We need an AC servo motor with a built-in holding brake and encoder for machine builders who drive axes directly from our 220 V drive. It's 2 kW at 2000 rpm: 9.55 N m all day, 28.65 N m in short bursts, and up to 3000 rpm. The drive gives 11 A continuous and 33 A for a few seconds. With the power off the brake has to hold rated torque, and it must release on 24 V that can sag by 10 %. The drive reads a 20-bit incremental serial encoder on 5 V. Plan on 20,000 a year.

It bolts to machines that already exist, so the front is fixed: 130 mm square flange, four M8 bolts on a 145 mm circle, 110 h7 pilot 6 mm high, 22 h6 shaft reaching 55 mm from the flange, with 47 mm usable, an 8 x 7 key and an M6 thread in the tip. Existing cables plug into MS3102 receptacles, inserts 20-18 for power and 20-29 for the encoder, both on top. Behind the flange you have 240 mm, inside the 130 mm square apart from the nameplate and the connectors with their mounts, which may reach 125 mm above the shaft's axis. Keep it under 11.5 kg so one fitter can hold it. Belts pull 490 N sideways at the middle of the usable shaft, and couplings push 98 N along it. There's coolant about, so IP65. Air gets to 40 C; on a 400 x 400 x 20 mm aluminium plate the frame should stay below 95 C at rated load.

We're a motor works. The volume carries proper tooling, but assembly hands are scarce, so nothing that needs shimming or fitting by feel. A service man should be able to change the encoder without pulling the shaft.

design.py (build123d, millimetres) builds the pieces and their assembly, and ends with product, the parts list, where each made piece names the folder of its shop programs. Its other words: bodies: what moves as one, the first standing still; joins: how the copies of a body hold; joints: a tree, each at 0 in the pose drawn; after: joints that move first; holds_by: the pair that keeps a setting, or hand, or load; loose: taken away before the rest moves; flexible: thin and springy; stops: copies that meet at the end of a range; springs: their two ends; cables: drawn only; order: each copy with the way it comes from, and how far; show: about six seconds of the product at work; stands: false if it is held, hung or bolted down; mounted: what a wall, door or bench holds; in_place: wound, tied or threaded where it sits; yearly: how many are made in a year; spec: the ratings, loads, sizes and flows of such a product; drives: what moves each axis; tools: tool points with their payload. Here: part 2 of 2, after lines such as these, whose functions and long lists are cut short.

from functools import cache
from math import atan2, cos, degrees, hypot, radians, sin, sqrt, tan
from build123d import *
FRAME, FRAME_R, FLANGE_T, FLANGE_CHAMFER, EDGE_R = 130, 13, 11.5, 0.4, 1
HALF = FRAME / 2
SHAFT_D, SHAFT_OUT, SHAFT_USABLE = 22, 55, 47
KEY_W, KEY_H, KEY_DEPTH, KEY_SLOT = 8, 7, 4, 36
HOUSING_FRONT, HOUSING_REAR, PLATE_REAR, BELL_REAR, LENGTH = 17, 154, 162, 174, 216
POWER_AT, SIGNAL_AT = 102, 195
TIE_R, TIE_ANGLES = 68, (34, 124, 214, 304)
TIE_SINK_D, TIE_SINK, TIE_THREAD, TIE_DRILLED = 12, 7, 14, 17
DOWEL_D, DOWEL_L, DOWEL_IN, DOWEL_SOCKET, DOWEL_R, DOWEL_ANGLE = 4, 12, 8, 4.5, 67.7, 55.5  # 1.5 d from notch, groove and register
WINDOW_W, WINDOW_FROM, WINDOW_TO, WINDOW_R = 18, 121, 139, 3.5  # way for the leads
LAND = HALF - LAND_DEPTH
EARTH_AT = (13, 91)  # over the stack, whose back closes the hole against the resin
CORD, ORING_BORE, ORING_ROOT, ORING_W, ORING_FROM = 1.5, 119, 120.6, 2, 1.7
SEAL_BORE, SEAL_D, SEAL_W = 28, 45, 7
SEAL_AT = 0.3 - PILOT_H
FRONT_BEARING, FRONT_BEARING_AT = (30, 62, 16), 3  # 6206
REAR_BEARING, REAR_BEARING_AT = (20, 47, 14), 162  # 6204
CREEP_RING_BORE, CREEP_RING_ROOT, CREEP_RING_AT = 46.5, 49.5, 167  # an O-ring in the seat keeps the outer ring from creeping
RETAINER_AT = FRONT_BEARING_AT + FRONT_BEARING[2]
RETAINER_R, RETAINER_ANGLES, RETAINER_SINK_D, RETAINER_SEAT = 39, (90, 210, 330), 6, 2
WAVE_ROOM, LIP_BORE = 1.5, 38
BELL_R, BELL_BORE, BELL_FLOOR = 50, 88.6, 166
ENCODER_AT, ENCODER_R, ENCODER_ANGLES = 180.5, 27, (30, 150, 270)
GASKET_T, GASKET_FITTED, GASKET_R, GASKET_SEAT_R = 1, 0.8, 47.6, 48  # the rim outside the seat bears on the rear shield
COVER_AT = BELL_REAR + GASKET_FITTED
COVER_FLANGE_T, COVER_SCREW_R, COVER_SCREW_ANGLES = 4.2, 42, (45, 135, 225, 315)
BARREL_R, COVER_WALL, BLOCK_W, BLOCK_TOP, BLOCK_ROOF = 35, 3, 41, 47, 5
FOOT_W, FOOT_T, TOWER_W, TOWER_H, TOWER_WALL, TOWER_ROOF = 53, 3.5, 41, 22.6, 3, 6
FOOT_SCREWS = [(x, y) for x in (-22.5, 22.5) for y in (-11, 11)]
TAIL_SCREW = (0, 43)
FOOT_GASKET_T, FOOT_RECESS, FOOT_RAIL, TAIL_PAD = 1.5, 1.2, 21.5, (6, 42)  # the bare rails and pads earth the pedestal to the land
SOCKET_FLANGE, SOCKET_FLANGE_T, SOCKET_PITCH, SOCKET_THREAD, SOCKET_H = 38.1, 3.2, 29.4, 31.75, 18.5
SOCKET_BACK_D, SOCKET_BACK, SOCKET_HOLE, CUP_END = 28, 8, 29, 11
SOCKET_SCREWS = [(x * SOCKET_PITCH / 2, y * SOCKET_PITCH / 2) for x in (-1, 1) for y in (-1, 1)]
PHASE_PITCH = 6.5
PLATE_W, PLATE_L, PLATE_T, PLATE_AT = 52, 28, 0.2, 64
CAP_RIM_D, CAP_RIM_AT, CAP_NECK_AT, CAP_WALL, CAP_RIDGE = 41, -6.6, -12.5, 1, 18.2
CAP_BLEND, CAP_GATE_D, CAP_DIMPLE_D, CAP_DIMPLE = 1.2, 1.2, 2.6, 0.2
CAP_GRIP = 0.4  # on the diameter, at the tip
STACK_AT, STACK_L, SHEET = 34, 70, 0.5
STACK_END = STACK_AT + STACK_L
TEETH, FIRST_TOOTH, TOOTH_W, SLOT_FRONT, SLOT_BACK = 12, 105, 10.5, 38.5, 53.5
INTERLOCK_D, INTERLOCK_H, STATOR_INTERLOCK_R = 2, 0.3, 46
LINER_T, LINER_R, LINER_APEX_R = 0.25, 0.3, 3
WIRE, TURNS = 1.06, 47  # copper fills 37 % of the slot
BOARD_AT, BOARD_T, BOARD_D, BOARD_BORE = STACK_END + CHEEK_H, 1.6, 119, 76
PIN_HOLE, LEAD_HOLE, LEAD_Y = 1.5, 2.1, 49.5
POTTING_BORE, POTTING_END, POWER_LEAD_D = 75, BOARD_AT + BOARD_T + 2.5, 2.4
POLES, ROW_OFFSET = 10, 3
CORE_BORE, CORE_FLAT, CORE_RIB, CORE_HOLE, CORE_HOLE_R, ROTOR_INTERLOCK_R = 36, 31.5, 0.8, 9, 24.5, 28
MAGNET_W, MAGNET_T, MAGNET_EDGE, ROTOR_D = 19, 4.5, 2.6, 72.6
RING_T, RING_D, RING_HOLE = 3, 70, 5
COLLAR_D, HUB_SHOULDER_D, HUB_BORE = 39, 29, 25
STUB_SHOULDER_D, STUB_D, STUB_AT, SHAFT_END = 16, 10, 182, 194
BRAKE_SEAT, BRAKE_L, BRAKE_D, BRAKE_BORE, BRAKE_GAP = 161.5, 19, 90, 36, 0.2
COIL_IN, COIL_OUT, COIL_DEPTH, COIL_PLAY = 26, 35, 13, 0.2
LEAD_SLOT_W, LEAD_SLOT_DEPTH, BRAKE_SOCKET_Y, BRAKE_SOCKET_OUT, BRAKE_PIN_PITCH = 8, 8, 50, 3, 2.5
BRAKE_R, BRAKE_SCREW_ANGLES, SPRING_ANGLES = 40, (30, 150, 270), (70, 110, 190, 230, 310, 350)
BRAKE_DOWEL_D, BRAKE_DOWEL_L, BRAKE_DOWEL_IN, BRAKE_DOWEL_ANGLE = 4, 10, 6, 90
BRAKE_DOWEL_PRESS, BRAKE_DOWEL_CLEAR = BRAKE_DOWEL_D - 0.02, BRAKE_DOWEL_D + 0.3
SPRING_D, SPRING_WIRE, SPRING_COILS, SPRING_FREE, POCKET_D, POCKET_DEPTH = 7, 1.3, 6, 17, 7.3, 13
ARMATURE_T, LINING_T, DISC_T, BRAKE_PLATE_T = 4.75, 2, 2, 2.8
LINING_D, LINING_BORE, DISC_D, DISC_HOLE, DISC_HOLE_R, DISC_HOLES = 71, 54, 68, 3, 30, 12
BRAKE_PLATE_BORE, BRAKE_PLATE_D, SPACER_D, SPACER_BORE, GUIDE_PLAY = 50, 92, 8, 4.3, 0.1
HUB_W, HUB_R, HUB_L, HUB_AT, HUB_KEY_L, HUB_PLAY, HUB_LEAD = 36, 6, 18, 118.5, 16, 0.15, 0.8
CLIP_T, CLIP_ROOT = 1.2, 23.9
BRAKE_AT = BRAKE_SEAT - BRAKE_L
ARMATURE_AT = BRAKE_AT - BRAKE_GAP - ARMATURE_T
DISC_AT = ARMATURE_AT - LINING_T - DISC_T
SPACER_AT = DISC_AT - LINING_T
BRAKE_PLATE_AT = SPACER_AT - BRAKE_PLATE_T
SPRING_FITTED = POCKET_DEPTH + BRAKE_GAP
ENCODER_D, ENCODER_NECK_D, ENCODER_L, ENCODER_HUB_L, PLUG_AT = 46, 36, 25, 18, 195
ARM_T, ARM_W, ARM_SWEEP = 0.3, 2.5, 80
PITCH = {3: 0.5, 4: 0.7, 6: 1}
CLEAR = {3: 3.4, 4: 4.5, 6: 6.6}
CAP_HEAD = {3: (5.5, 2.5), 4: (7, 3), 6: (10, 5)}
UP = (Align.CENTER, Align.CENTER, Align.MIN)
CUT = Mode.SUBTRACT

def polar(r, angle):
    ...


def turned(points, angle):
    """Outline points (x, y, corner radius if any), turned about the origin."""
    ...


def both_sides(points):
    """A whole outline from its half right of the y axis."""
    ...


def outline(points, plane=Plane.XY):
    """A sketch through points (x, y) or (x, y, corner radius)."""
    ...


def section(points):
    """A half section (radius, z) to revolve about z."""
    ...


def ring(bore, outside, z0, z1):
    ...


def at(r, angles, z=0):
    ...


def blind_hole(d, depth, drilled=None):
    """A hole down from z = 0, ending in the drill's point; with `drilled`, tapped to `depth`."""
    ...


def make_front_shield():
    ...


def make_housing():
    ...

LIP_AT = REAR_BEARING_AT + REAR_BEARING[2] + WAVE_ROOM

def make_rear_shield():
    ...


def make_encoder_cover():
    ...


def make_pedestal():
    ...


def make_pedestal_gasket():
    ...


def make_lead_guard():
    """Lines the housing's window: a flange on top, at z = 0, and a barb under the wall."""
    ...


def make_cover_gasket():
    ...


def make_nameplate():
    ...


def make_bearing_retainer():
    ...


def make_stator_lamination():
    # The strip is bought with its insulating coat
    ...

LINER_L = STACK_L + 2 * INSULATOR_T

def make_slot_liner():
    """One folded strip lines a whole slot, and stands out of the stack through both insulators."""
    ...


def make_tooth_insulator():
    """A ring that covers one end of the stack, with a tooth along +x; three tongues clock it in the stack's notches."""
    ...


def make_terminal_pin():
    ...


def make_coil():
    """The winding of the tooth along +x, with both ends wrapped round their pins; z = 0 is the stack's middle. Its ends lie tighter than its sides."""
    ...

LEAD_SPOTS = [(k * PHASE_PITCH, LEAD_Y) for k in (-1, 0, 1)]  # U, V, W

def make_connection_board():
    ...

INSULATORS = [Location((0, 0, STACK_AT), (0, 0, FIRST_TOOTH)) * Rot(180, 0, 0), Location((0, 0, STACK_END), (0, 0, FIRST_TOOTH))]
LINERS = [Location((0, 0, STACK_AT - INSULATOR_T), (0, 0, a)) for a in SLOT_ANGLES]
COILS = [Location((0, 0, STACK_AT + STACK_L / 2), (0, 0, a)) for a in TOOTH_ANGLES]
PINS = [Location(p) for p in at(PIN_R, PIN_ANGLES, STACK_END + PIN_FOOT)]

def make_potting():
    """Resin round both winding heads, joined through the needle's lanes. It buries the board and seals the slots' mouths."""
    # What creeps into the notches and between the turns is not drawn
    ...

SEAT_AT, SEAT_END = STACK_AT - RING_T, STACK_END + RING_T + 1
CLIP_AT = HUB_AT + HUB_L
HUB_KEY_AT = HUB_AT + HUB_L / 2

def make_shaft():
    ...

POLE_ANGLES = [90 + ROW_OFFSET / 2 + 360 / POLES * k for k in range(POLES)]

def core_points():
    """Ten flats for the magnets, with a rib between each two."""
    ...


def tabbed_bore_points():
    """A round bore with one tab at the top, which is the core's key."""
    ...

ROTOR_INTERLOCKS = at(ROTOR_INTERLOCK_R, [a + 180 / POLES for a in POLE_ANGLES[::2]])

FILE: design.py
def make_rotor_lamination():
    # The same coated strip as the stator's
    # The poles stand half the row offset off the tab, so the other half of the stack is the same piece turned over.
    with BuildPart() as lamination:
        with BuildSketch():
            add(outline(core_points()))
            add(outline(tabbed_bore_points()), mode=CUT)
            with Locations(*at(CORE_HOLE_R, POLE_ANGLES)):
                Circle(CORE_HOLE / 2, mode=CUT)
        extrude(amount=SHEET)
        with Locations(*ROTOR_INTERLOCKS):
            Cylinder(INTERLOCK_D / 2, SHEET + INTERLOCK_H, align=UP)
            Cylinder(INTERLOCK_D / 2, INTERLOCK_H, align=UP, mode=CUT)
    return lamination.part


@cache
def make_magnet():
    half, edge = MAGNET_W / 2, CORE_FLAT + MAGNET_EDGE
    with BuildPart() as magnet:
        with BuildSketch():
            with BuildLine():
                Polyline((edge, half), (CORE_FLAT, half), (CORE_FLAT, -half), (edge, -half))
                ThreePointArc((edge, -half), (CORE_FLAT + MAGNET_T, 0), (edge, half))
            make_face()
        extrude(amount=STACK_L / 2)
    return magnet.part


MAGNETS = [Location((0, 0, row * STACK_L / 2), (0, 0, a - (1 - row) * ROW_OFFSET)) for row in (0, 1) for a in POLE_ANGLES]


def make_rotor_wrap():
    """Roving and resin, bedded on the magnets' crowns."""
    with BuildPart() as wrap:
        revolve(ring(ROTOR_D - 1.4, ROTOR_D, 0, STACK_L), Axis.Z)
        with Locations(*MAGNETS):
            add(make_magnet(), mode=CUT)
    return wrap.part


def make_balance_ring():
    """Its holes take the balancing putty, and the pegs of the core's last sheet."""
    with BuildPart() as disc:
        with BuildSketch():
            Circle(RING_D / 2)
            Circle(CORE_BORE / 2, mode=CUT)
            with PolarLocations(ROTOR_INTERLOCK_R, POLES):
                Circle(RING_HOLE / 2, mode=CUT)
        extrude(amount=RING_T)
    return disc.part


CAP_TIP = -SHAFT_OUT - CAP_WALL - 0.2


@cache
def cap_room():
    """The cap's inside: it grips the shaft near the tip and clears the key."""
    r, rim = SHAFT_D / 2, CAP_RIM_D / 2 - CAP_WALL
    with BuildPart() as room:
        revolve(section([(0, CAP_RIM_AT), (rim, CAP_RIM_AT), (rim - 0.05, CAP_RIM_AT - 0.7), (r + 0.38, CAP_NECK_AT + 0.7, 1), (r - CAP_GRIP / 2, -SHAFT_OUT, 0.4), (0, -SHAFT_OUT)]), Axis.Z)
        w, top = KEY_W / 2 + 0.5, CAP_RIDGE - CAP_WALL + 0.4
        extrude(outline([(-w, 0), (-w, top, 0.8), (w, top, 0.8), (w, 0)], Plane.XY.offset(CAP_RIM_AT)), -SHAFT_OUT - CAP_RIM_AT, taper=0.55)
    return room.part


def make_shipping_cap():
    r, rim = SHAFT_D / 2 + CAP_WALL, CAP_RIM_D / 2
    with BuildPart() as cap:
        revolve(section([(0, CAP_RIM_AT), (rim, CAP_RIM_AT), (rim - 0.05, CAP_RIM_AT - 1.3, 0.6), (r + 0.38, CAP_NECK_AT, 2), (r - 0.07, CAP_TIP, 0.6), (0, CAP_TIP)]), Axis.Z)
        # the ridge over the key, blended into the barrel
        w, top = KEY_W / 2 + 0.5 + CAP_WALL, CAP_RIDGE + 0.4
        ridge = both_sides([(r - 3, 0), (r - 3, r / 2 + 1.4), (w, r - 0.3, CAP_BLEND), (w, top, 1.2)])
        extrude(outline(ridge, Plane.XY.offset(CAP_RIM_AT)), CAP_TIP - CAP_RIM_AT, taper=0.55)
        with Locations((0, 0, CAP_TIP)):  # the gate's pip stands in a dimple
            Cone(CAP_DIMPLE_D / 2, CAP_DIMPLE_D / 2 - CAP_DIMPLE, CAP_DIMPLE, align=UP, mode=CUT)
            Cylinder(CAP_GATE_D / 2, CAP_DIMPLE, align=UP)
        add(cap_room(), mode=CUT)
    return cap.part


# ======================================================================= Brake

BRAKE_BODY_D = BRAKE_D - 0.2


def make_brake_body():
    """A pot of soft steel whose poles face -z. A slot through the outer pole lets the coil go in with its socket on."""
    r = BRAKE_BODY_D / 2
    with BuildPart() as body:
        revolve(section([(BRAKE_BORE / 2, 0), (r, 0), (r, BRAKE_L - 0.6), (r - 0.6, BRAKE_L), (BRAKE_BORE / 2, BRAKE_L)]), Axis.Z)
        revolve(ring(2 * COIL_IN, 2 * COIL_OUT, 0, COIL_DEPTH), Axis.Z, mode=CUT)
        with Locations(*at(BRAKE_R, SPRING_ANGLES)):
            Cylinder(POCKET_D / 2, POCKET_DEPTH, align=UP, mode=CUT)
        with Locations(*at(BRAKE_R, BRAKE_SCREW_ANGLES)):
            Hole(4 / 2)
        with Locations((0, BRAKE_R)):
            Box(LEAD_SLOT_W, 2 * (r + 1 - BRAKE_R), LEAD_SLOT_DEPTH, align=UP, mode=CUT)
        with Locations(*at(BRAKE_R, [BRAKE_DOWEL_ANGLE], BRAKE_L)):
            add(blind_hole(BRAKE_DOWEL_PRESS, BRAKE_DOWEL_IN + 0.7), mode=CUT)
    return body.part


def make_brake_coil():
    with BuildPart() as coil:
        revolve(ring(2 * (COIL_IN + COIL_PLAY), 2 * (COIL_OUT - COIL_PLAY), 0.6, COIL_DEPTH), Axis.Z)
    return coil.part


GUIDE_W = SPACER_D + GUIDE_PLAY


def make_armature():
    with BuildPart() as armature:
        with BuildSketch():
            Circle(BRAKE_D / 2)
            Circle(BRAKE_BORE / 2, mode=CUT)
            with PolarLocations(BRAKE_R + 4, 3, BRAKE_SCREW_ANGLES[0]):
                SlotCenterToCenter(8, GUIDE_W, mode=CUT)
        extrude(amount=ARMATURE_T)
    return armature.part


def make_brake_plate():
    with BuildPart() as plate:
        revolve(ring(BRAKE_PLATE_BORE, BRAKE_PLATE_D, 0, BRAKE_PLATE_T), Axis.Z)
        with Locations(*at(BRAKE_R, BRAKE_SCREW_ANGLES)):
            Hole(CLEAR[4] / 2)
    return plate.part


def hub_points(play=0):
    """The square that drives the disc, with a corner on +x to make room for the keyway."""
    return [(*polar((HUB_W + play) / sqrt(2), 90 * k), HUB_R + play / 2) for k in range(4)]


def make_brake_disc():
    """Its milled square lies along x and y, and floats on the hub's sintered flats."""
    with BuildPart() as disc:
        Cylinder(DISC_D / 2, DISC_T, align=UP)
        extrude(outline(turned(hub_points(HUB_PLAY), 45)), DISC_T, mode=CUT)
        with PolarLocations(DISC_HOLE_R, DISC_HOLES):
            Hole(DISC_HOLE / 2)
    return disc.part


def make_brake_lining():
    """Both friction faces in one, moulded round the disc's rim and through its holes, and then faced to thickness."""
    with BuildPart() as lining:
        revolve(ring(LINING_BORE, LINING_D, -LINING_T, DISC_T + LINING_T), Axis.Z)
        add(make_brake_disc(), mode=CUT)
    return lining.part


HUB_KEYWAY_W, HUB_KEYWAY_TO = KEY_W - 0.02, HUB_BORE / 2 + KEY_H - KEY_DEPTH + 0.3  # tight on the key


def make_brake_hub():
    with BuildPart() as hub:
        with BuildSketch():
            add(outline(hub_points()))
            Circle(HUB_BORE / 2, mode=CUT)
            Rectangle(HUB_KEYWAY_TO, HUB_KEYWAY_W, align=(Align.MIN, Align.CENTER), mode=CUT)
        extrude(amount=HUB_L)
        chamfer(hub.faces().sort_by(Axis.Z)[-1].outer_wire().edges(), HUB_LEAD)
    return hub.part


def make_brake_spacer(stock=0):
    a, r, length = SPACER_BORE / 2, SPACER_D / 2, BRAKE_AT - SPACER_AT
    end = [(a, -stock), (r - 0.6, -stock), (r - 0.15, 0.3), (r, 0.3)]
    with BuildPart() as spacer:
        revolve(section([*end, *((x, length - z) for x, z in reversed(end))]), Axis.Z)
    return spacer.part


def make_brake_spring():
    with BuildPart() as spring:
        revolve(ring(SPRING_D - 2 * SPRING_WIRE, SPRING_D, 0, SPRING_FITTED), Axis.Z)
    return spring.part


# ================================================================ Bought parts


def shank(d, length):
    return [(0, -length), (0.4 * d, -length), (d / 2, 0.12 * d - length), (d / 2, 0)]


@cache
def make_cap_screw(d, length):
    head, key = CAP_HEAD[d]
    with BuildPart() as screw:
        revolve(section([*shank(d, length), (head / 2, 0), (head / 2, 0.9 * d), (0.45 * head, d), (0, d)]), Axis.Z)
        with BuildSketch(Plane.XY.offset(d)):
            RegularPolygon(key / 2, 6, major_radius=False)
        extrude(amount=-0.55 * d, mode=CUT)
    return screw.part


@cache
def make_pan_screw(d, length):
    head, high = {3: (5.6, 2.4), 4: (8, 3.1)}[d]
    with BuildPart() as screw:
        revolve(section([*shank(d, length), (head / 2, 0), (head / 2, high, 0.55 * high), (0, high)]), Axis.Z)
        with BuildSketch(Plane.XY.offset(high)):
            Rectangle(d, 0.22 * d)
            Rectangle(0.22 * d, d)
        extrude(amount=-0.6 * high, mode=CUT)
    return screw.part


def make_button_screw(d=4, length=20, head=7.6, high=2.2):
    with BuildPart() as screw:
        revolve(section([*shank(d, length), (head / 2, 0), (head / 2, 0.4), (0.33 * head, high, 2), (0, high)]), Axis.Z)
        with BuildSketch(Plane.XY.offset(high)):
            RegularPolygon(1.25, 6, major_radius=False)
        extrude(amount=-1.3, mode=CUT)
    return screw.part


def make_dowel(d, length):
    with BuildPart() as dowel:
        Cylinder(d / 2, length, align=UP)
        chamfer(dowel.edges().filter_by(GeomType.CIRCLE), d / 10)
    return dowel.part


def make_bearing_ring(bore, outside, width, outer):
    a, b = bore / 2, outside / 2
    race = a + 0.32 * (b - a)
    inner_ring = [(a, 0, 0.6), (race, 0), (race, width), (a, width, 0.6)]
    outer_ring = [(race + 0.05, 0.3), (b - 0.25 * (b - a), 0.3), (b - 0.25 * (b - a), 0), (b, 0, 0.6), (b, width, 0.6),
                  (b - 0.25 * (b - a), width), (b - 0.25 * (b - a), width - 0.3), (race + 0.05, width - 0.3)]
    with BuildPart() as bearing:
        revolve(section(outer_ring if outer else inner_ring), Axis.Z)
    return bearing.part


def make_oil_seal():
    """Its open side and sprung lip face the oil outside, at z = 0; the dust lip faces the bearing."""
    a, b = SEAL_BORE / 2, SEAL_D / 2 + 0.12
    lips = [(a + 2.4, 1.2), (a + 0.8, 1.2), (a - 0.15, 2.4), (a + 0.9, 5), (a + 0.9, 5.6), (a - 0.05, SEAL_W - 0.4), (a + 0.4, SEAL_W)]
    with BuildPart() as seal:
        revolve(section([(b, SEAL_W, 0.5), (b, 0), (b - 1.8, 0), (b - 1.8, SEAL_W - 1.8), (a + 2.4, SEAL_W - 1.8), *lips]), Axis.Z)
    return seal.part


def make_o_ring(middle_d):
    with BuildPart() as o_ring:
        Torus(middle_d / 2, CORD / 2)
    return o_ring.part


def make_wave_washer(bore=40.5, outside=46.5, t=0.5, waves=4):
    # Free it stands 2.5 high and gives 115 N in its room
    rise = (WAVE_ROOM + 0.2 - t) / 2
    rims = [Edge.make_spline([Vector(*polar(d / 2, a), rise * (1 + cos(radians(waves * a))) - 0.1) for a in range(0, 360, 9)], periodic=True)
            for d in (bore, outside)]
    with BuildPart() as washer:
        add(Solid.extrude(Face.make_surface_from_curves(*rims), (0, 0, t)))
    return washer.part


def make_key(length, round_ends):
    """A parallel key on z = 0, along y from 0; a single round end is the far one."""
    r = KEY_W / 2 - 0.01
    near = (r,) if round_ends == 2 else ()
    with BuildPart() as key:
        extrude(outline([(-KEY_W / 2, 0, *near), (KEY_W / 2, 0, *near), (KEY_W / 2, length, r), (-KEY_W / 2, length, r)]), KEY_H)
        chamfer(key.faces().sort_by(Axis.Z)[-1].edges(), 0.3)
    return key.part


BRAKE_PLUG_AT, BRAKE_SOCKET_FOOT = -BRAKE_SOCKET_OUT - 3, COIL_OUT + 3
PLUG_GRIP = 0.04  # both plugs are a friction fit in their sockets


def make_brake_plug(grip=PLUG_GRIP):
    """In the brake body's coordinates; its leads leave toward -z."""
    with BuildPart() as plug:
        with Locations((0, BRAKE_SOCKET_Y, BRAKE_PLUG_AT)):
            Box(5.6 + grip, 4, 9, align=UP)
            with Locations((0, 2.2)):  # its key
                Box(1.2, 0.6, 9, align=UP)
    return plug.part


def make_brake_socket():
    """Right-angle socket: its foot is potted in the pot's slot, and its mouth faces the housing's window."""
    top, under = BRAKE_SOCKET_Y + 3.5, BRAKE_SOCKET_Y - 3.5
    side = [(BRAKE_SOCKET_FOOT, 2), (under, 2), (under, -BRAKE_SOCKET_OUT), (top, -BRAKE_SOCKET_OUT), (top, LEAD_SLOT_DEPTH), (BRAKE_SOCKET_FOOT, LEAD_SLOT_DEPTH)]
    with BuildPart() as socket:
        extrude(outline(side, Plane.YZ), LEAD_SLOT_W / 2 - 0.1, both=True)
        add(make_brake_plug(0), mode=CUT)
    return socket.part


LOCK = {3: (3.2, 6, 0.4), 4: (4.3, 8, 0.5)}  # DIN 6798 A: bore, outside, thickness


@cache
def make_lock_washer(d):
    # Drawn flat, as it lies under the tightened screw
    bore, outside, thick = LOCK[d]
    with BuildPart() as washer:
        revolve(ring(bore, outside, 0, thick), Axis.Z)
    return washer.part


def make_circlip():
    with BuildPart() as clip:
        with BuildSketch():
            with Locations((0, 0.5)):
                Circle(CLIP_ROOT / 2 + 2.5)
            with Locations((-2.8, -14.2), (2.8, -14.2)):
                Circle(2.3)
                Circle(1, mode=CUT)
            Circle(CLIP_ROOT / 2, mode=CUT)
            Rectangle(1.4, 20, align=(Align.CENTER, Align.MAX), mode=CUT)
        extrude(amount=CLIP_T)
    return clip.part


SOCKET_TOP, INSERT_FACE = SOCKET_FLANGE_T + SOCKET_H, SOCKET_FLANGE_T + 2
POWER_PINS = [(-x, 0) for x, _ in LEAD_SPOTS]
POWER_SIGNAL_PINS = [(-4.8, -6.5), (0, -8), (4.8, -6.5), (-3.25, 6), (0, 9), (3.25, 6)]
ENCODER_PINS = [*(polar(9, 90 + 360 / 11 * k) for k in range(11)), *(polar(4.6, 90 + 72 * k) for k in range(5)), (0, 0)]
# Inserts 20-18 and 20-29: seen on the pins, the letters run clockwise from the key, outer ring first
POWER_CONTACT = dict(zip("FIBAHGCDE", [*POWER_PINS, *POWER_SIGNAL_PINS]))
SIGNAL_CONTACT = dict(zip("FEDCBALKJHGPNMSRT", ENCODER_PINS))


def make_receptacle(pins):
    """Box-mount shell with its insert; z = 0 is the flange's underside. pins: (diameter, places)."""
    r, lead = SOCKET_THREAD / 2, 25.4 / 18
    thread = [p for k in range(11) for p in ((r - 0.75, SOCKET_FLANGE_T + 1 + k * lead), (r, SOCKET_FLANGE_T + 1.6 + k * lead), (r, SOCKET_FLANGE_T + 1.8 + k * lead))]
    with BuildPart() as shell:
        with BuildSketch():
            RectangleRounded(SOCKET_FLANGE, SOCKET_FLANGE, 4)
            with Locations(*SOCKET_SCREWS):
                Circle(1.6, mode=CUT)
        extrude(amount=SOCKET_FLANGE_T)
        revolve(section([(0, -SOCKET_BACK), (SOCKET_BACK_D / 2, -SOCKET_BACK), (SOCKET_BACK_D / 2, 0), (r - 0.75, 0), *thread, (r - 0.75, SOCKET_TOP - 1.8),
                         (r - 0.75, SOCKET_TOP, 0.4), (r - 1.9, SOCKET_TOP), (r - 1.9, INSERT_FACE), (0, INSERT_FACE)]), Axis.Z)
        with Locations((0, 1.5 - r, SOCKET_FLANGE_T)):  # the key that clocks the plug
            Box(2.2, 1.8, SOCKET_H - 2, align=(Align.CENTER, Align.MIN, Align.MIN))
        for d, places in pins:
            with Locations(*places):
                Hole(d / 2)
    return shell.part


def make_contact(d, tip):
    """A pin contact: the insert holds it between its solder cup and a barb."""
    r = d / 2
    with BuildPart() as contact:
        revolve(section([(0, 1 - CUP_END), (r, 1 - CUP_END), (r, -CUP_END), (r + 0.4, -CUP_END), (r + 0.4, -SOCKET_BACK), (r, -SOCKET_BACK),
                         (r, INSERT_FACE), (r + 0.4, INSERT_FACE), (r, INSERT_FACE + 1), (r, tip, 0.45 * d), (0, tip)]), Axis.Z)
    return contact.part


def make_connector_gasket():
    with BuildPart() as gasket:
        with BuildSketch():
            RectangleRounded(SOCKET_FLANGE, SOCKET_FLANGE, 4)
            Circle(SOCKET_HOLE / 2, mode=CUT)
            with Locations(*SOCKET_SCREWS):
                Circle(1.7, mode=CUT)
        extrude(amount=GASKET_T)
    return gasket.part


LUG_L, LUG_T = 11, 0.8


def make_earth_lug():
    """Ring terminal with its crimp barrel along +x."""
    with BuildPart() as lug:
        Cylinder(4, LUG_T, align=UP)
        Box(LUG_L - 1, 3, LUG_T, align=(Align.MIN, Align.CENTER, Align.MIN))
        Hole(2.15)
        with Locations((LUG_L - 2.25, 0, 1.9)):
            Cylinder(1.8, 4.5, rotation=(0, 90, 0))
    return lug.part


HUB_D = 18
PLUG_Y, PLUG_END, PLUG_TURN = -ENCODER_D / 2 - 3.2, 6, -60
PLUG = Rot(0, 0, PLUG_TURN) * Pos(0, PLUG_Y, PLUG_AT - ENCODER_AT)


def make_encoder_spring():
    """The encoder's stator coupling: three long arms hold the case against turning, and give about 1 N/mm along the shaft."""
    with BuildPart() as spring:
        for angle in ENCODER_ANGLES:
            revolve(Rot(0, 0, angle) * ring(2 * ENCODER_R - ARM_W, 2 * ENCODER_R + ARM_W, 0, ARM_T), Axis.Z, ARM_SWEEP)
        with BuildSketch():
            Circle(ENCODER_NECK_D / 2)
            with PolarLocations(ENCODER_R - 5.5, 3, ENCODER_ANGLES[0] + ARM_SWEEP):
                SlotCenterToCenter(10, 4)
            with Locations(*at(ENCODER_R, ENCODER_ANGLES)):
                Circle(3.3)
            Circle(HUB_D / 2 + 2, mode=CUT)
        extrude(amount=ARM_T)
        with Locations(*at(ENCODER_R, ENCODER_ANGLES)):
            Hole(1.6)
    return spring.part


def make_encoder_case():
    """It stands on its spring plate, and has a keyed socket low on its side."""
    with BuildPart() as case:
        revolve(section([(HUB_D / 2 + 0.3, ARM_T), (ENCODER_NECK_D / 2, ARM_T), (ENCODER_NECK_D / 2, 4.5), (ENCODER_D / 2, 4.5), (ENCODER_D / 2, ENCODER_L, 1.5),
                         (HUB_D / 2 + 0.3, ENCODER_L)]), Axis.Z)
        with Locations(PLUG * Pos(-0.5, 0.7)):
            Box(9, 7, 13)
        with Locations(PLUG):
            add(make_encoder_plug(0), mode=CUT)
    return case.part


def make_encoder_rotor():
    with BuildPart() as rotor:
        depth = SHAFT_END - STUB_AT + 1
        revolve(section([(STUB_D / 2 + 0.4, 0), (HUB_D / 2, 0), (HUB_D / 2, ENCODER_HUB_L), (CLEAR[4] / 2, ENCODER_HUB_L), (CLEAR[4] / 2, depth),
                         (STUB_D / 2, depth), (STUB_D / 2, 0.4)]), Axis.Z)
    return rotor.part


def make_encoder_plug(grip=PLUG_GRIP):
    with BuildPart() as plug:
        with Locations((PLUG_END, 0, 0)):
            Box(8, 3.6, 11 + grip, align=(Align.MAX, Align.CENTER, Align.CENTER))
        with Locations((PLUG_END, -2, 3)):  # its key
            Box(8, 0.6, 1.2, align=(Align.MAX, Align.CENTER, Align.CENTER))
    return plug.part


# ==================================================================== Assembly

MOTOR = Plane((0, 0, HALF), x_dir=(-1, 0, 0), z_dir=(0, 1, 0)).location
LAND_Z = HALF + LAND
POWER_Z, SIGNAL_Z = LAND_Z + TOWER_H + GASKET_FITTED, HALF + BLOCK_TOP + GASKET_FITTED
SOCKETS = ((POWER_AT, POWER_Z), (SIGNAL_AT, SIGNAL_Z))
SQUEEZE = (GASKET_T - GASKET_FITTED) / 2
SHEETS = round(STACK_L / SHEET)
LUG_ANGLE = 15
LOCK_T, SMALL_LOCK_T = LOCK[4][2], LOCK[3][2]


def on_axis(z, turn=0):
    return MOTOR * Location((0, 0, z), (0, 0, turn))


def round_axis(r, angles, z, flipped=False):
    return [MOTOR * Location(p, (180 * flipped, 0, 0)) for p in at(r, angles, z)]


def on_top(spots, y, z):
    return [Location((a, y + b, z)) for a, b in spots]


def on_earth(height, turn=0):
    return Location((-EARTH_AT[0], EARTH_AT[1], LAND_Z + height), (0, 0, turn))


def rotor_sheet(k):
    """The front half of the stack is turned over about the tab, so the pegs of both halves point outward."""
    flipped = k < SHEETS / 2
    return MOTOR * Location((0, 0, STACK_AT + (k + flipped) * SHEET), (0, 180 * flipped, 0))


if __name__ == "__main__":
    stator_lamination, rotor_lamination, liner, magnet = make_stator_lamination(), make_rotor_lamination(), make_slot_liner(), make_magnet()
    balance_ring, spacer, spring = make_balance_ring(), make_brake_spacer(), make_brake_spring()
    o_ring, dowel = make_o_ring(ORING_ROOT + CORD), make_dowel(DOWEL_D, DOWEL_L)
    plate_screw, connector_gasket = make_button_screw(), make_connector_gasket()
    phase_pin, small_pin, signal_pin = make_contact(2.4, SOCKET_TOP - 1), make_contact(1.6, SOCKET_TOP - 7), make_contact(1.6, SOCKET_TOP - 6.5)
    assembly = Compound(children=[
        MOTOR * make_housing(),  # Housing-1
        MOTOR * make_front_shield(),  # Front shield-1
        MOTOR * make_rear_shield(),  # Rear shield-1
        MOTOR * make_encoder_cover(),  # Encoder cover-1
        Location((0, POWER_AT, LAND_Z)) * make_pedestal(),  # Pedestal-1
        Location((0, PLATE_AT, FRAME)) * make_nameplate(),  # Nameplate-1
        *[on_axis(STACK_AT + k * SHEET) * stator_lamination for k in range(SHEETS)],  # Stator lamination
        *[MOTOR * place * make_tooth_insulator() for place in INSULATORS],  # Tooth insulator
        *[MOTOR * place * liner for place in LINERS],  # Slot liner
        *[MOTOR * place * make_terminal_pin() for place in PINS],  # Terminal pin
        *[MOTOR * place * make_coil() for place in COILS],  # Stator coil
        on_axis(BOARD_AT) * make_connection_board(),  # Connection board-1
        MOTOR * make_potting(),  # Potting-1
        MOTOR * make_shaft(),  # Shaft-1
        *[rotor_sheet(k) * rotor_lamination for k in range(SHEETS)],  # Rotor lamination
        *[on_axis(STACK_AT) * place * magnet for place in MAGNETS],  # Rotor magnet
        on_axis(STACK_AT) * make_rotor_wrap(),  # Rotor wrap-1
        *[on_axis(z) * balance_ring for z in (SEAT_AT, STACK_END)],  # Balance ring
        on_axis(FRONT_BEARING_AT) * make_bearing_ring(*FRONT_BEARING, outer=False),  # Front bearing inner-1
        on_axis(FRONT_BEARING_AT) * make_bearing_ring(*FRONT_BEARING, outer=True),  # Front bearing outer-1
        on_axis(REAR_BEARING_AT) * make_bearing_ring(*REAR_BEARING, outer=False),  # Rear bearing inner-1
        on_axis(REAR_BEARING_AT) * make_bearing_ring(*REAR_BEARING, outer=True),  # Rear bearing outer-1
        on_axis(RETAINER_AT) * make_bearing_retainer(),  # Bearing retainer-1
        on_axis(LIP_AT - WAVE_ROOM) * make_wave_washer(),  # Wave washer-1
        on_axis(CREEP_RING_AT + ORING_W / 2) * make_o_ring((REAR_BEARING[1] + CREEP_RING_ROOT) / 2),  # Bearing O-ring-1
        on_axis(SEAL_AT) * make_oil_seal(),  # Oil seal-1
        *[on_axis(z) * o_ring for z in (HOUSING_FRONT + ORING_FROM + ORING_W / 2, HOUSING_REAR - ORING_FROM - ORING_W / 2)],  # O-ring
        on_axis(BRAKE_AT) * make_brake_body(),  # Brake body-1
        on_axis(BRAKE_AT) * make_brake_coil(),  # Brake coil-1
        on_axis(BRAKE_AT) * make_brake_socket(),  # Brake socket-1
        on_axis(BRAKE_AT) * make_brake_plug(),  # Brake plug-1
        MOTOR * Pos(*polar(BRAKE_R, BRAKE_DOWEL_ANGLE), BRAKE_SEAT - BRAKE_DOWEL_IN) * make_dowel(BRAKE_DOWEL_D, BRAKE_DOWEL_L),  # Brake dowel-1
        *[place * spring for place in round_axis(BRAKE_R, SPRING_ANGLES, BRAKE_AT - BRAKE_GAP)],  # Brake spring
        on_axis(ARMATURE_AT) * make_armature(),  # Armature-1
        on_axis(DISC_AT, 45) * make_brake_disc(),  # Brake disc-1
        on_axis(DISC_AT, 45) * make_brake_lining(),  # Brake lining-1
        on_axis(BRAKE_PLATE_AT) * make_brake_plate(),  # Brake plate-1
        *[place * spacer for place in round_axis(BRAKE_R, BRAKE_SCREW_ANGLES, SPACER_AT)],  # Brake spacer
        on_axis(HUB_AT, 90) * make_brake_hub(),  # Brake hub-1
        Location((0, HUB_KEY_AT - HUB_KEY_L / 2, HALF + HUB_BORE / 2 - KEY_DEPTH)) * make_key(HUB_KEY_L, 2),  # Hub key-1
        on_axis(CLIP_AT) * make_circlip(),  # Circlip-1
        on_axis(ENCODER_AT) * make_encoder_case(),  # Encoder case-1
        on_axis(ENCODER_AT) * make_encoder_spring(),  # Encoder spring-1
        on_axis(STUB_AT) * make_encoder_rotor(),  # Encoder rotor-1
        on_axis(ENCODER_AT) * PLUG * make_encoder_plug(),  # Encoder plug-1
        on_axis(BELL_REAR - SQUEEZE) * make_cover_gasket(),  # Cover gasket-1
        Location((0, POWER_AT, LAND_Z - (FOOT_GASKET_T - FOOT_RECESS) / 2)) * make_pedestal_gasket(),  # Pedestal gasket-1
        Location((0, (WINDOW_FROM + WINDOW_TO) / 2, LAND_Z)) * make_lead_guard(),  # Lead guard-1
        *[Location((0, y, z - GASKET_FITTED - SQUEEZE)) * connector_gasket for y, z in SOCKETS],  # Connector gasket
        Location((0, POWER_AT, POWER_Z)) * make_receptacle([(2.4, POWER_PINS), (1.6, POWER_SIGNAL_PINS)]),  # Power connector-1
        *[place * phase_pin for place in on_top(POWER_PINS, POWER_AT, POWER_Z)],  # Phase contact
        *[place * small_pin for place in on_top(POWER_SIGNAL_PINS, POWER_AT, POWER_Z)],  # Earth and brake contact
        Location((0, SIGNAL_AT, SIGNAL_Z)) * make_receptacle([(1.6, ENCODER_PINS)]),  # Encoder connector-1
        *[place * signal_pin for place in on_top(ENCODER_PINS, SIGNAL_AT, SIGNAL_Z)],  # Signal contact
        on_earth(LOCK_T, LUG_ANGLE) * make_earth_lug(),  # Earth lug-1
        on_earth(LUG_T + 2 * LOCK_T) * make_cap_screw(4, 6),  # Earth screw-1
        *[place * make_lock_washer(4) for place in (on_earth(LUG_T + LOCK_T), on_axis(STUB_AT + ENCODER_HUB_L), on_earth(0))],  # Lock washer
        *[place * make_lock_washer(3) for y, z in SOCKETS for place in on_top(SOCKET_SCREWS, y, z + SOCKET_FLANGE_T)],  # Connector washer
        *[place * dowel for z in (HOUSING_FRONT + DOWEL_IN - DOWEL_L, HOUSING_REAR - DOWEL_IN) for place in round_axis(DOWEL_R, [DOWEL_ANGLE], z)],  # Dowel
        *[place * make_cap_screw(6, 20) for place in round_axis(TIE_R, TIE_ANGLES, TIE_SINK, True) + round_axis(TIE_R, TIE_ANGLES, PLATE_REAR)],  # Shield screw
        *[place * make_cap_screw(3, 20) for place in round_axis(RETAINER_R, RETAINER_ANGLES, RETAINER_SEAT, True)],  # Retainer screw
        *[place * plate_screw for place in round_axis(BRAKE_R, BRAKE_SCREW_ANGLES, BRAKE_PLATE_AT, True)],  # Brake plate screw
        *[place * make_cap_screw(4, 12) for place in round_axis(BRAKE_R, BRAKE_SCREW_ANGLES, BELL_FLOOR)],  # Brake screw
        *[place * make_cap_screw(4, 12) for place in round_axis(COVER_SCREW_R, COVER_SCREW_ANGLES, COVER_AT + COVER_FLANGE_T)],  # Cover screw
        on_axis(STUB_AT + ENCODER_HUB_L + LOCK_T) * make_cap_screw(4, 12),  # Encoder hub screw-1
        *[place * make_cap_screw(3, 6) for place in round_axis(ENCODER_R, ENCODER_ANGLES, ENCODER_AT + ARM_T)],  # Encoder screw

        *[place * make_cap_screw(3, 8) for place in on_top(FOOT_SCREWS, POWER_AT, LAND_Z + FOOT_T)],  # Pedestal screw
        Location((TAIL_SCREW[0], POWER_AT + TAIL_SCREW[1], LAND_Z + FOOT_T)) * make_cap_screw(3, 8),  # Tail screw-1
        *[place * make_pan_screw(3, 10) for y, z in SOCKETS for place in on_top(SOCKET_SCREWS, y, z + SOCKET_FLANGE_T + SMALL_LOCK_T)],  # Connector screw
        Location((0, 1 - SHAFT_OUT, HALF + SHAFT_D / 2 - KEY_DEPTH)) * make_key(KEY_SLOT - 1, 1),  # Shaft key-1
        MOTOR * make_shipping_cap(),  # Shipping cap-1
    ])


def copies(name, last, first=1):
    return [f"{name}-{k}" for k in range(first, last + 1)]


def world(x, y, z):
    """A point of the motor's frame in the product's."""
    return [-x, z, HALF + y]


def lead(d, colour, *points):
    return {"d": d, "finish": f"{colour} plastic", "through": [["frame", list(place), list(way)] for place, way in points]}


def stacked(sheets, way):
    return [{"put": sheets[:1]}, *({"put": [sheet], "from": way, "travel": 1} for sheet in sheets[1:])]


def made(folder, material, finish, **more):
    return {"folder": folder, "material": material, "finish": finish, **more}


def sealing_screw(length):
    """For a hole that opens into the motor: the O-ring lies in a groove under the head."""
    return {"bought": f"self-sealing socket cap screw M3 x {length} with FKM O-ring", "material": "steel", "finish": "blackened steel",
            "threads": [{"male": True, "d": 3, "pitch": PITCH[3], "from": [0, 0, 0], "to": [0, 0, -length]}]}


FRONT, REAR, TOP, BOTTOM = (0, -1, 0), (0, 1, 0), (0, 0, 1), (0, 0, -1)
LANE = HALF + 3  # height above the axis at which the phase leads run forward in the pedestal's tail
PLUG_WAY = (-cos(radians(PLUG_TURN)), 0, sin(radians(PLUG_TURN)))
POWER_CUP, SIGNAL_CUP = POWER_Z - CUP_END, SIGNAL_Z - CUP_END


def phase_lead(x, colour):
    bend, rise = (LANE - LEAD_Y) / 2, POWER_CUP - HALF - LANE
    return lead(POWER_LEAD_D, colour, (world(x, LEAD_Y, BOARD_AT + BOARD_T), REAR), (world(x, LEAD_Y, POTTING_END), REAR),
                (world(x, LEAD_Y + bend, POTTING_END + bend), TOP), (world(x, LANE, POTTING_END), FRONT),
                (world(x, LANE, POWER_AT + rise), FRONT), ((-x, POWER_AT, POWER_CUP), TOP))


def brake_lead(pin, lane, colour):
    """From the brake's plug up through the window, and forward past the phase contacts, `lane` phase pitches off the middle."""
    way, out, high = lane / abs(lane), BRAKE_AT + BRAKE_PLUG_AT, LANE + 2.5
    x, side = way * PHASE_PITCH / 2, way * BRAKE_PIN_PITCH / 2
    return lead(1.5, colour, (world(side, BRAKE_SOCKET_Y, out), FRONT), (world(side, BRAKE_SOCKET_Y + 5, out - 5), TOP),
                (world(x, high - 6, out - 5), TOP), (world(x, high, out - 11), FRONT),
                (world(lane * PHASE_PITCH, high, POWER_AT + 1), FRONT), ((pin[0], POWER_AT + pin[1], POWER_CUP), TOP))


def coil_end(side):
    """An end of the brake's winding, sleeved, and soldered to its tail on the socket."""
    x, z = side * BRAKE_PIN_PITCH / 2, BRAKE_AT + LEAD_SLOT_DEPTH / 2
    return lead(0.8, "white", (world(x, COIL_OUT - COIL_PLAY, z), TOP), (world(x, BRAKE_SOCKET_FOOT, z), TOP))


def earth_lead(pin):
    """From the lug back between two phase leads, and up."""
    dx, dy = polar(1, LUG_ANGLE)
    return lead(POWER_LEAD_D, "green", ((-EARTH_AT[0] + LUG_L * dx, EARTH_AT[1] + LUG_L * dy, LAND_Z + LOCK_T + 1.9), (dx, dy, 0)),
                (world(-pin[0], LANE + 0.5, POWER_AT - 1), (0, *polar(1, 10))), ((pin[0], POWER_AT + pin[1], POWER_CUP), TOP))


def encoder_lead(k, pin, colour):
    """From the plug half way round the encoder, which leaves slack to lift the cover off."""
    z = PLUG_AT + 2 * (k - 2)
    loop = [(world(*polar(ENCODER_R, a), z), (sin(radians(a)), 0, cos(radians(a)))) for a in range(-110, 56, 33)]
    return lead(1, colour, (world(*turned([(PLUG_END, PLUG_Y)], PLUG_TURN)[0], z), PLUG_WAY), *loop, ((pin[0], SIGNAL_AT + pin[1], SIGNAL_CUP), TOP))


STATOR_SHEETS, ROTOR_SHEETS = copies("Stator lamination", SHEETS), copies("Rotor lamination", SHEETS)
FRONT_ROW, REAR_ROW = ROTOR_SHEETS[:SHEETS // 2], ROTOR_SHEETS[SHEETS // 2:]
# Class R has its contacts sealed in a resilient insert, so no water passes into the motor; flange and thread are those of every MS3102 of shell size 20
POWER_SOCKET = "MS3102R20-18P sealed receptacle, IP67 mated, 9 pins, 500 V, 23 A"
SIGNAL_SOCKET = "MS3102R20-29P sealed receptacle, IP67 mated, 17 pins"
ENCODER = "optical incremental encoder, 20 bit serial, 5 V 0.15 A, 10 mm hollow shaft, with stator coupling"
BLACK = "#1c1c1e paint"

product = {
    "name": "AC servo motor, 2 kW, 130 mm flange, with brake",
    "yearly": 20000,
    "pieces": {
        "Housing": made("housing", "aluminium 6063-T6", BLACK),
        "Front shield": made("front_shield", "aluminium A380", BLACK),
        "Rear shield": made("rear_shield", "aluminium A380", BLACK),
        "Encoder cover": made("encoder_cover", "aluminium A380", BLACK),
        "Pedestal": made("pedestal", "aluminium A380", BLACK),
        "Nameplate": made("nameplate", "PET", "#c4c6cc plastic"),
        "Stator lamination": made("stator_lamination", "electrical steel M400-50A", "steel"),
        "Tooth insulator": made("tooth_insulator", "PBT-GF30 V0", "#e2d9a8 plastic"),
        # The film is bought on the reel; the inserting machine creases it, cuts it off and pushes it in
        "Slot liner": {"bought": f"slot insulation film, class F polyester laminate {LINER_T} x {LINER_L:.0f}", "material": "PET", "finish": "white plastic", "flexible": True},
        "Terminal pin": made("terminal_pin", "copper", "tin"),
        "Stator coil": {"bought": f"enamelled copper wire {WIRE} mm, class F, {TURNS} turns", "material": "copper", "finish": "copper", "grams": 73},
        "Connection board": made("connection_board", "FR4", "green"),
        "Potting": {"bought": "two-part epoxy potting resin, class F", "material": "epoxy", "finish": "clear", "grams": 165},
        "Shaft": made("shaft", "steel C45", "steel"),
        "Rotor lamination": made("rotor_lamination", "electrical steel M400-50A", "steel"),
        "Rotor magnet": {"bought": "NdFeB N40UH loaf magnet 19 x 4.5 x 35, nickel plated", "finish": "nickel", "grams": 19.4},
        "Rotor wrap": {"bought": "aramid roving, resin wetted", "material": "aramid", "finish": "#c9a63c plastic", "grams": 12},
        "Balance ring": made("balance_ring", "aluminium 5052-H32", "aluminium"),
        "Front bearing inner": {"bought": "ball bearing 6206-2RS, 30 x 62 x 16", "finish": "steel", "grams": 60},
        "Front bearing outer": {"bought": "ball bearing 6206-2RS, 30 x 62 x 16", "finish": "steel", "grams": 140},
        "Rear bearing inner": {"bought": "BEARING 6204", "grams": 32},  # sealed and greased for life, 6204-2RS
        "Rear bearing outer": {"bought": "BEARING 6204", "grams": 74},
        "Bearing retainer": made("bearing_retainer", "steel C45", "zinc steel"),
        "Wave washer": {"bought": "wave spring washer 40.5 x 46.5 x 0.5, 2.5 high, for a 47 mm bearing", "material": "spring steel", "finish": "blackened steel", "flexible": True, "grams": 1.6},
        "Oil seal": {"bought": "radial shaft seal 28 x 45 x 7 FKM, with dust lip", "material": "rubber FKM", "finish": "#6b4238 rubber", "grams": 14},
        "O-ring": {"bought": f"ORING {ORING_BORE}x{CORD}", "material": "rubber NBR"},
        "Bearing O-ring": {"bought": f"ORING {CREEP_RING_BORE}x{CORD}", "material": "rubber FKM"},
        "Brake body": made("brake_body", "mild steel S235", "blackened steel"),
        "Brake coil": {"bought": "self-bonding copper wire 0.335 mm, 780 turns: brake coil 24 V 19 W", "material": "copper", "finish": "copper", "grams": 119},
        "Lead guard": made("lead_guard", "rubber NBR", "black rubber"),
        "Brake socket": {"bought": "keyed right-angle socket with solder tails, 2 ways, 2.5 mm pitch, 3 A", "material": "PBT-GF30 V0", "finish": "white plastic", "grams": 1},
        "Brake plug": {"bought": "keyed crimp plug, 2 ways, 2.5 mm pitch, 3 A", "material": "PBT-GF30 V0", "finish": "white plastic", "grams": 0.4},
        "Brake dowel": {"bought": f"ISO2338 {BRAKE_DOWEL_D}x{BRAKE_DOWEL_L}"},
        "Brake spring": made("brake_spring", "spring steel", "steel"),
        "Armature": made("armature", "mild steel S235", "blackened steel"),
        "Brake disc": made("brake_disc", "steel C45", "steel"),
        "Brake lining": made("brake_lining", "bakelite", "#5a4632 plastic"),  # resin-bonded friction compound
        "Brake plate": made("brake_plate", "mild steel S235", "blackened steel"),
        "Brake spacer": made("brake_spacer", "sintered steel", "steel"),
        "Brake hub": made("brake_hub", "sintered steel", "steel"),
        "Hub key": {"bought": "parallel key DIN 6885 A 8 x 7 x 16", "material": "steel C45", "finish": "steel"},
        "Shaft key": {"bought": "parallel key DIN 6885 8 x 7 x 35, one round end", "material": "steel C45", "finish": "steel"},
        "Circlip": {"bought": "circlip DIN 471 25 x 1.2", "material": "spring steel", "finish": "blackened steel", "flexible": True},
        "Encoder case": {"bought": ENCODER, "finish": "#30343a plastic", "grams": 52},
        "Encoder spring": {"bought": ENCODER, "material": "stainless spring steel 301", "finish": "steel", "flexible": True, "grams": 2.5},
        "Encoder rotor": {"bought": ENCODER, "finish": "steel", "grams": 25},
        "Encoder plug": {"bought": "keyed crimp plug, 5 ways, 2 mm pitch", "material": "PA6", "finish": "white plastic", "grams": 0.5},
        "Cover gasket": made("cover_gasket", "rubber NBR", "black rubber"),
        "Pedestal gasket": made("pedestal_gasket", "rubber NBR", "black rubber"),
        "Connector gasket": {"bought": "flange gasket for MS3102 shell size 20", "material": "rubber NBR", "finish": "black rubber"},
        "Power connector": {"bought": POWER_SOCKET, "finish": BLACK, "grams": 34},
        "Phase contact": {"bought": POWER_SOCKET, "material": "brass", "finish": "silver", "grams": 1.2},
        "Earth and brake contact": {"bought": POWER_SOCKET, "material": "brass", "finish": "silver", "grams": 0.5},
        "Encoder connector": {"bought": SIGNAL_SOCKET, "finish": BLACK, "grams": 34},
        "Signal contact": {"bought": SIGNAL_SOCKET, "material": "brass", "finish": "silver", "grams": 0.5},
        "Earth lug": {"bought": "ring terminal M4 for 1.5 to 2.5 mm2", "material": "copper", "finish": "tin", "grams": 0.8},
        "Earth screw": {"bought": "ISO4762 M4x6"},
        "Lock washer": {"bought": "serrated lock washer DIN 6798 A 4.3", "material": "spring steel", "finish": "zinc steel"},
        "Connector washer": {"bought": "serrated lock washer DIN 6798 A 3.2", "material": "spring steel", "finish": "blackened steel"},
        "Dowel": {"bought": f"ISO2338 {DOWEL_D}x{DOWEL_L}"},
        # Every screw without a lock washer comes with a dry locking patch on its thread
        "Shield screw": {"bought": "ISO4762 M6x20", "finish": "blackened steel"},
        "Retainer screw": sealing_screw(20),
        "Brake plate screw": {"bought": "ISO7380 M4x20"},
        "Brake screw": {"bought": "ISO4762 M4x12"},
        "Cover screw": {"bought": "ISO4762 M4x12", "finish": "blackened steel"},
        "Encoder hub screw": {"bought": "ISO4762 M4x12"},
        "Encoder screw": {"bought": "ISO4762 M3x6"},
        "Pedestal screw": {"bought": "ISO4762 M3x8", "finish": "blackened steel"},
        "Tail screw": sealing_screw(8),
        "Connector screw": {"bought": "ISO7045 M3x10", "finish": "blackened steel"},
        "Shipping cap": made("shipping_cap", "LDPE", "#1279c4 plastic", flexible=True),
    },
    "bodies": {
        "frame": ["Housing-1"],
        # The brake disc turns with the rotor but floats along its hub, and so runs free of both faces when the brake is open
        "rotor": ["Shaft-1", *ROTOR_SHEETS, *copies("Rotor magnet", 2 * POLES), "Rotor wrap-1", *copies("Balance ring", 2), "Front bearing inner-1",
                  "Rear bearing inner-1", "Brake hub-1", "Hub key-1", "Circlip-1", "Brake disc-1", "Brake lining-1", "Encoder rotor-1",
                  "Encoder hub screw-1", "Lock washer-2", "Shaft key-1"],
        "armature": ["Armature-1"],
        "cap": ["Shipping cap-1"],
    },
    "joins": [
        *([sheet, "Housing-1", "press"] for sheet in STATOR_SHEETS),  # the hot housing is shrunk on; the last sheet's rolled edge lies in the shoulder's corner
        *([coil, insulator, "tie"] for coil in copies("Stator coil", TEETH) for insulator in copies("Tooth insulator", 2)),
        *([pin, "Tooth insulator-2", "press"] for pin in copies("Terminal pin", 2 * TEETH)),
        *([f"Terminal pin-{k + 1}", f"Stator coil-{k // 2 + 1}", "solder"] for k in range(2 * TEETH)),
        *([pin, "Connection board-1", "solder"] for pin in copies("Terminal pin", 2 * TEETH)),
        *(["Potting-1", piece, "glue"] for piece in ["Housing-1", "Connection board-1", *copies("Stator coil", TEETH), *copies("Slot liner", TEETH)]),
        # Core and rings sit on a knurl; the keys are tight between their flanks only
        *([piece, "Shaft-1", "press"] for piece in [*ROTOR_SHEETS, *copies("Balance ring", 2), "Front bearing inner-1", "Rear bearing inner-1", "Hub key-1", "Shaft key-1"]),
        # Each magnet is bonded with epoxy to every sheet of its row; the two end sheets, which shut in the others, are named
        *([f"Rotor magnet-{k + 1}", (FRONT_ROW, REAR_ROW)[k // POLES][end], "glue"] for k in range(2 * POLES) for end in (0, -1)),
        *(["Rotor wrap-1", piece, "glue"] for piece in copies("Rotor magnet", 2 * POLES)),
        ["Brake lining-1", "Brake disc-1", "overmould"],  # the two are changed as one spare
        *([piece, "Housing-1", "press"] for piece in copies("Dowel", 2)),
        ["Oil seal-1", "Front shield-1", "press"],
        ["Brake coil-1", "Brake body-1", "glue"],
        ["Brake socket-1", "Brake body-1", "glue"],
        ["Brake plug-1", "Brake socket-1", "press"],
        ["Brake dowel-1", "Brake body-1", "press"],
        ["Lead guard-1", "Housing-1", "snap"],
        ["Circlip-1", "Shaft-1", "snap"],
        ["Encoder plug-1", "Encoder case-1", "press"],
        ["Nameplate-1", "Housing-1", "glue"],
    ],
    "joints": [
        {"name": "shaft", "type": "hinge", "on": "frame", "moves": "rotor", "at": world(0, 0, 0), "axis": FRONT, "after": {"brake": BRAKE_GAP}},
        {"name": "brake", "type": "slide", "on": "frame", "moves": "armature", "at": world(0, 0, ARMATURE_AT), "axis": REAR, "range": [0, BRAKE_GAP]},
        {"name": "cap", "type": "slide", "on": "rotor", "moves": "cap", "at": world(0, 0, -SHAFT_OUT), "axis": FRONT, "range": [0, 70], "loose": True,
         "holds_by": ["Shipping cap-1", "Shaft-1"]},
    ],
    "stops": [
        {"joint": "brake", "at": 0, "between": ["Armature-1", "Brake lining-1"]},
        {"joint": "brake", "at": BRAKE_GAP, "between": ["Armature-1", "Brake body-1"]},
    ],
    "springs": [{"copy": f"Brake spring-{k + 1}", "from": ["frame", world(x, y, BRAKE_AT + POCKET_DEPTH)], "to": ["armature", world(x, y, z)]}
                for k, (x, y, z) in enumerate(at(BRAKE_R, SPRING_ANGLES, BRAKE_AT - BRAKE_GAP))],
    "drives": [
        {"joint": "shaft", "by": ["Stator coil-1", "Rotor magnet-1"], "rated": 9.55, "peak": 28.65, "speed": 18000, "brake": True},
    ],
    "tools": [{"on": "Shaft-1", "at": world(0, 0, SHAFT_USABLE / 2 - SHAFT_OUT), "payload_kg": 50}],
    # Supplies; the drive with its fuses and overload trip, the brake relay and the stop circuit stand in the cabinet, and the stop cuts the first two:
    #   drive, 3 x 220 V, 11 A rated, 33 A peak -> contacts F, I, B -> red, white, black 2 mm2 -> connection board -> twelve coils in star
    #   brake relay, 24 V DC, 0.8 A -> contacts G, H -> blue, yellow 0.5 mm2 -> keyed plug -> brake coil
    #   protective earth -> contact E -> green 2 mm2 -> ring lug between serrated washers, on its own screw in the housing's bare land
    #     -> the pedestal's bare rails -> bare threads, screws and serrated washers -> the connector's shell
    #   drive's encoder input, 5 V, 0.15 A -> contacts S, R (5 V, 0 V), A, B (data), L (shield) -> red, black, blue, white, grey -> keyed plug -> encoder
    # Each lead is cut 40 mm longer than drawn, so that its connector can be lifted for soldering; the slack lies under it
    "cables": [
        *(phase_lead(x, colour) for (x, _), colour in zip(LEAD_SPOTS, ("red", "white", "black"))),
        earth_lead(POWER_CONTACT["E"]),
        brake_lead(POWER_CONTACT["G"], -1.5, "blue"),
        brake_lead(POWER_CONTACT["H"], 0.5, "yellow"),
        *(coil_end(side) for side in (-1, 1)),
        *(encoder_lead(k, SIGNAL_CONTACT[letter], colour) for k, (letter, colour) in enumerate(zip("ABLSR", ("blue", "white", "grey", "red", "black")))),
    ],
    "order": [
        {"group": "stator", "steps": [
            *stacked(STATOR_SHEETS, REAR),
            {"put": ["Tooth insulator-1"], "from": FRONT, "travel": 5},
            {"put": ["Tooth insulator-2"], "from": REAR, "travel": 5},
            {"put": copies("Slot liner", TEETH), "from": REAR, "travel": 85},
            {"put": copies("Terminal pin", 2 * TEETH), "from": REAR, "travel": 10},
            {"put": copies("Stator coil", TEETH), "in_place": "wound"},  # by a needle, through the slots' mouths
            {"put": ["Connection board-1"], "from": REAR, "travel": 10}]},
        {"group": "wound housing", "steps": [
            {"put": ["Housing-1"]},
            {"put": ["@stator"], "from": FRONT, "travel": 115},  # the housing is at 180 C, and 0.26 wider than the stack
            {"put": ["Potting-1"], "in_place": "poured"},
            {"put": ["Lead guard-1"], "from": TOP, "travel": 10},
            {"put": ["Dowel-1"], "from": FRONT, "travel": 10},
            {"put": ["Dowel-2"], "from": REAR, "travel": 10}]},
        {"group": "front", "steps": [
            {"put": ["Front shield-1"]},
            {"put": ["Oil seal-1"], "from": FRONT, "travel": 10},
            {"put": ["O-ring-1"], "from": REAR, "travel": 10}]},
        # The magnets' glue is cured before a row leaves its stacking arbor
        {"group": "front row", "steps": [*stacked(FRONT_ROW[::-1], FRONT), {"put": copies("Rotor magnet", POLES), "from": REAR, "travel": 40}]},
        {"group": "rear row", "steps": [*stacked(REAR_ROW, REAR), {"put": copies("Rotor magnet", 2 * POLES, POLES + 1), "from": REAR, "travel": 40}]},
        # The motor is built up on its shaft, which stands in the nest: no press force passes through a bearing's balls
        {"put": ["Shaft-1"]},
        {"put": ["Balance ring-1"], "from": REAR, "travel": 170},
        {"put": ["@front row"], "from": REAR, "travel": 170},
        {"put": ["@rear row"], "from": REAR, "travel": 130},
        {"put": ["Balance ring-2"], "from": REAR, "travel": 90},
        {"put": ["Rotor wrap-1"], "in_place": "wound"},
        {"put": ["Bearing retainer-1"], "from": FRONT, "travel": 85},
        {"put": ["Front bearing inner-1", "Front bearing outer-1"], "from": FRONT, "travel": 80},
        {"put": ["@front"], "from": FRONT, "travel": 85},
        {"put": copies("Retainer screw", 3), "from": FRONT, "travel": 30},
        {"put": ["@wound housing"], "from": REAR, "travel": 185},  # lowered on guide posts, against the magnets' pull
        {"put": copies("Shield screw", 4), "from": FRONT, "travel": 30},
        {"put": ["Hub key-1"], "path": [[0, 0, 6], [0, 80, 0]]},
        {"put": ["Brake hub-1"], "from": REAR, "travel": 80},
        {"put": ["Circlip-1"], "from": REAR, "travel": 60},
        {"group": "disc", "steps": [{"put": ["Brake disc-1"]}, {"put": ["Brake lining-1"], "from": REAR, "travel": 10}]},  # moulded on
        {"group": "brake", "steps": [
            {"put": ["Brake body-1"]},
            {"put": ["Brake dowel-1"], "from": REAR, "travel": 10},
            {"put": ["Brake coil-1", "Brake socket-1"], "from": FRONT, "travel": 15},  # soldered together before, and potted after
            {"put": copies("Brake spring", 6), "from": FRONT, "travel": 15},
            {"put": copies("Brake spacer", 3), "from": FRONT, "travel": 5},
            {"put": ["Armature-1"], "from": FRONT, "travel": 15},
            {"put": ["@disc"], "from": FRONT, "travel": 10},  # on a dummy hub, which centres and clocks it until the plate is tight
            {"put": ["Brake plate-1"], "from": FRONT, "travel": 5},
            {"put": copies("Brake plate screw", 3), "from": FRONT, "travel": 25}]},
        {"group": "rear", "steps": [
            {"put": ["Rear shield-1"]},
            {"put": ["Wave washer-1"], "from": FRONT, "travel": 35},
            {"put": ["Bearing O-ring-1"], "from": FRONT, "travel": 25},
            {"put": ["Rear bearing inner-1", "Rear bearing outer-1"], "from": FRONT, "travel": 35},
            {"put": ["@brake"], "from": FRONT, "travel": 25},
            {"put": copies("Brake screw", 3), "from": REAR, "travel": 30},
            {"put": ["O-ring-2"], "from": FRONT, "travel": 30}]},
        # The shaft stands on its tip, key up. A sleeve presses on the bearing's inner ring through the shield's lip, so the bearing centres the disc before it meets the hub.
        {"put": ["@rear"], "from": REAR, "travel": 75},
        {"put": copies("Shield screw", 8, 5), "from": REAR, "travel": 30},
        {"put": ["Brake plug-1"], "path": [[0, -8.5, 0], [0, 0, 25]]},
        {"put": ["Lock washer-3"], "from": TOP, "travel": 5},
        {"put": ["Earth lug-1"], "from": TOP, "travel": 5},
        {"put": ["Lock washer-1"], "from": TOP, "travel": 5},
        {"put": ["Earth screw-1", "Pedestal gasket-1"], "from": TOP, "travel": 10},
        {"put": ["Pedestal-1"], "from": TOP, "travel": 15},
        {"put": [*copies("Pedestal screw", 4), "Tail screw-1", "Connector gasket-1"], "from": TOP, "travel": 30},
        {"put": ["Power connector-1", *copies("Phase contact", 3), *copies("Earth and brake contact", 6)], "from": TOP, "travel": 15},
        {"put": copies("Connector washer", 4), "from": TOP, "travel": 25},
        {"put": copies("Connector screw", 4), "from": TOP, "travel": 30},
        {"put": ["Encoder case-1", "Encoder spring-1", "Encoder rotor-1"], "from": REAR, "travel": 20},
        {"put": ["Lock washer-2"], "from": REAR, "travel": 10},
        {"put": ["Encoder hub screw-1", *copies("Encoder screw", 3), "Cover gasket-1"], "from": REAR, "travel": 35},
        {"put": ["Encoder plug-1"], "from": PLUG_WAY, "travel": 30},
        {"group": "cover", "steps": [
            {"put": ["Encoder cover-1"]},
            {"put": ["Connector gasket-2"], "from": TOP, "travel": 5},
            {"put": ["Encoder connector-1", *copies("Signal contact", len(ENCODER_PINS))], "from": TOP, "travel": 15},
            {"put": copies("Connector washer", 8, 5), "from": TOP, "travel": 25},
            {"put": copies("Connector screw", 8, 5), "from": TOP, "travel": 30}]},
        {"put": ["@cover"], "from": REAR, "travel": 40},
        {"put": copies("Cover screw", 4), "from": REAR, "travel": 50},
        {"put": ["Nameplate-1", "Shaft key-1"], "from": TOP, "travel": 10},
        {"put": ["Shipping cap-1"], "from": FRONT, "travel": 55},
    ],
    "show": [
        {"move": {"cap": 70}, "seconds": 1},
        {"move": {"brake": BRAKE_GAP}, "seconds": 0.3},
        {"move": {"shaft": 90}, "seconds": 0.7},
        {"move": {"shaft": 1080}, "seconds": 2.2, "steady": True},
        {"move": {"shaft": 720}, "seconds": 1.5},
        {"move": {"brake": 0}, "seconds": 0.3},
    ],
    "stands": False,
    "mounted": ["Front shield-1"],
    "spec": {
        "grams": 9200, "volts": 220, "watts": 2000, "ip": 65,
        "mates": [["Front shield-1", "PCD 145"], ["Shaft-1", "M6"]],
        "loads": [{"on": "Shaft-1", "newtons": 490, "way": BOTTOM, "at": world(0, 0, SHAFT_USABLE / 2 - SHAFT_OUT)},
                  {"on": "Shaft-1", "newtons": 98, "way": REAR, "at": world(0, 0, -SHAFT_OUT)}],
    },
}
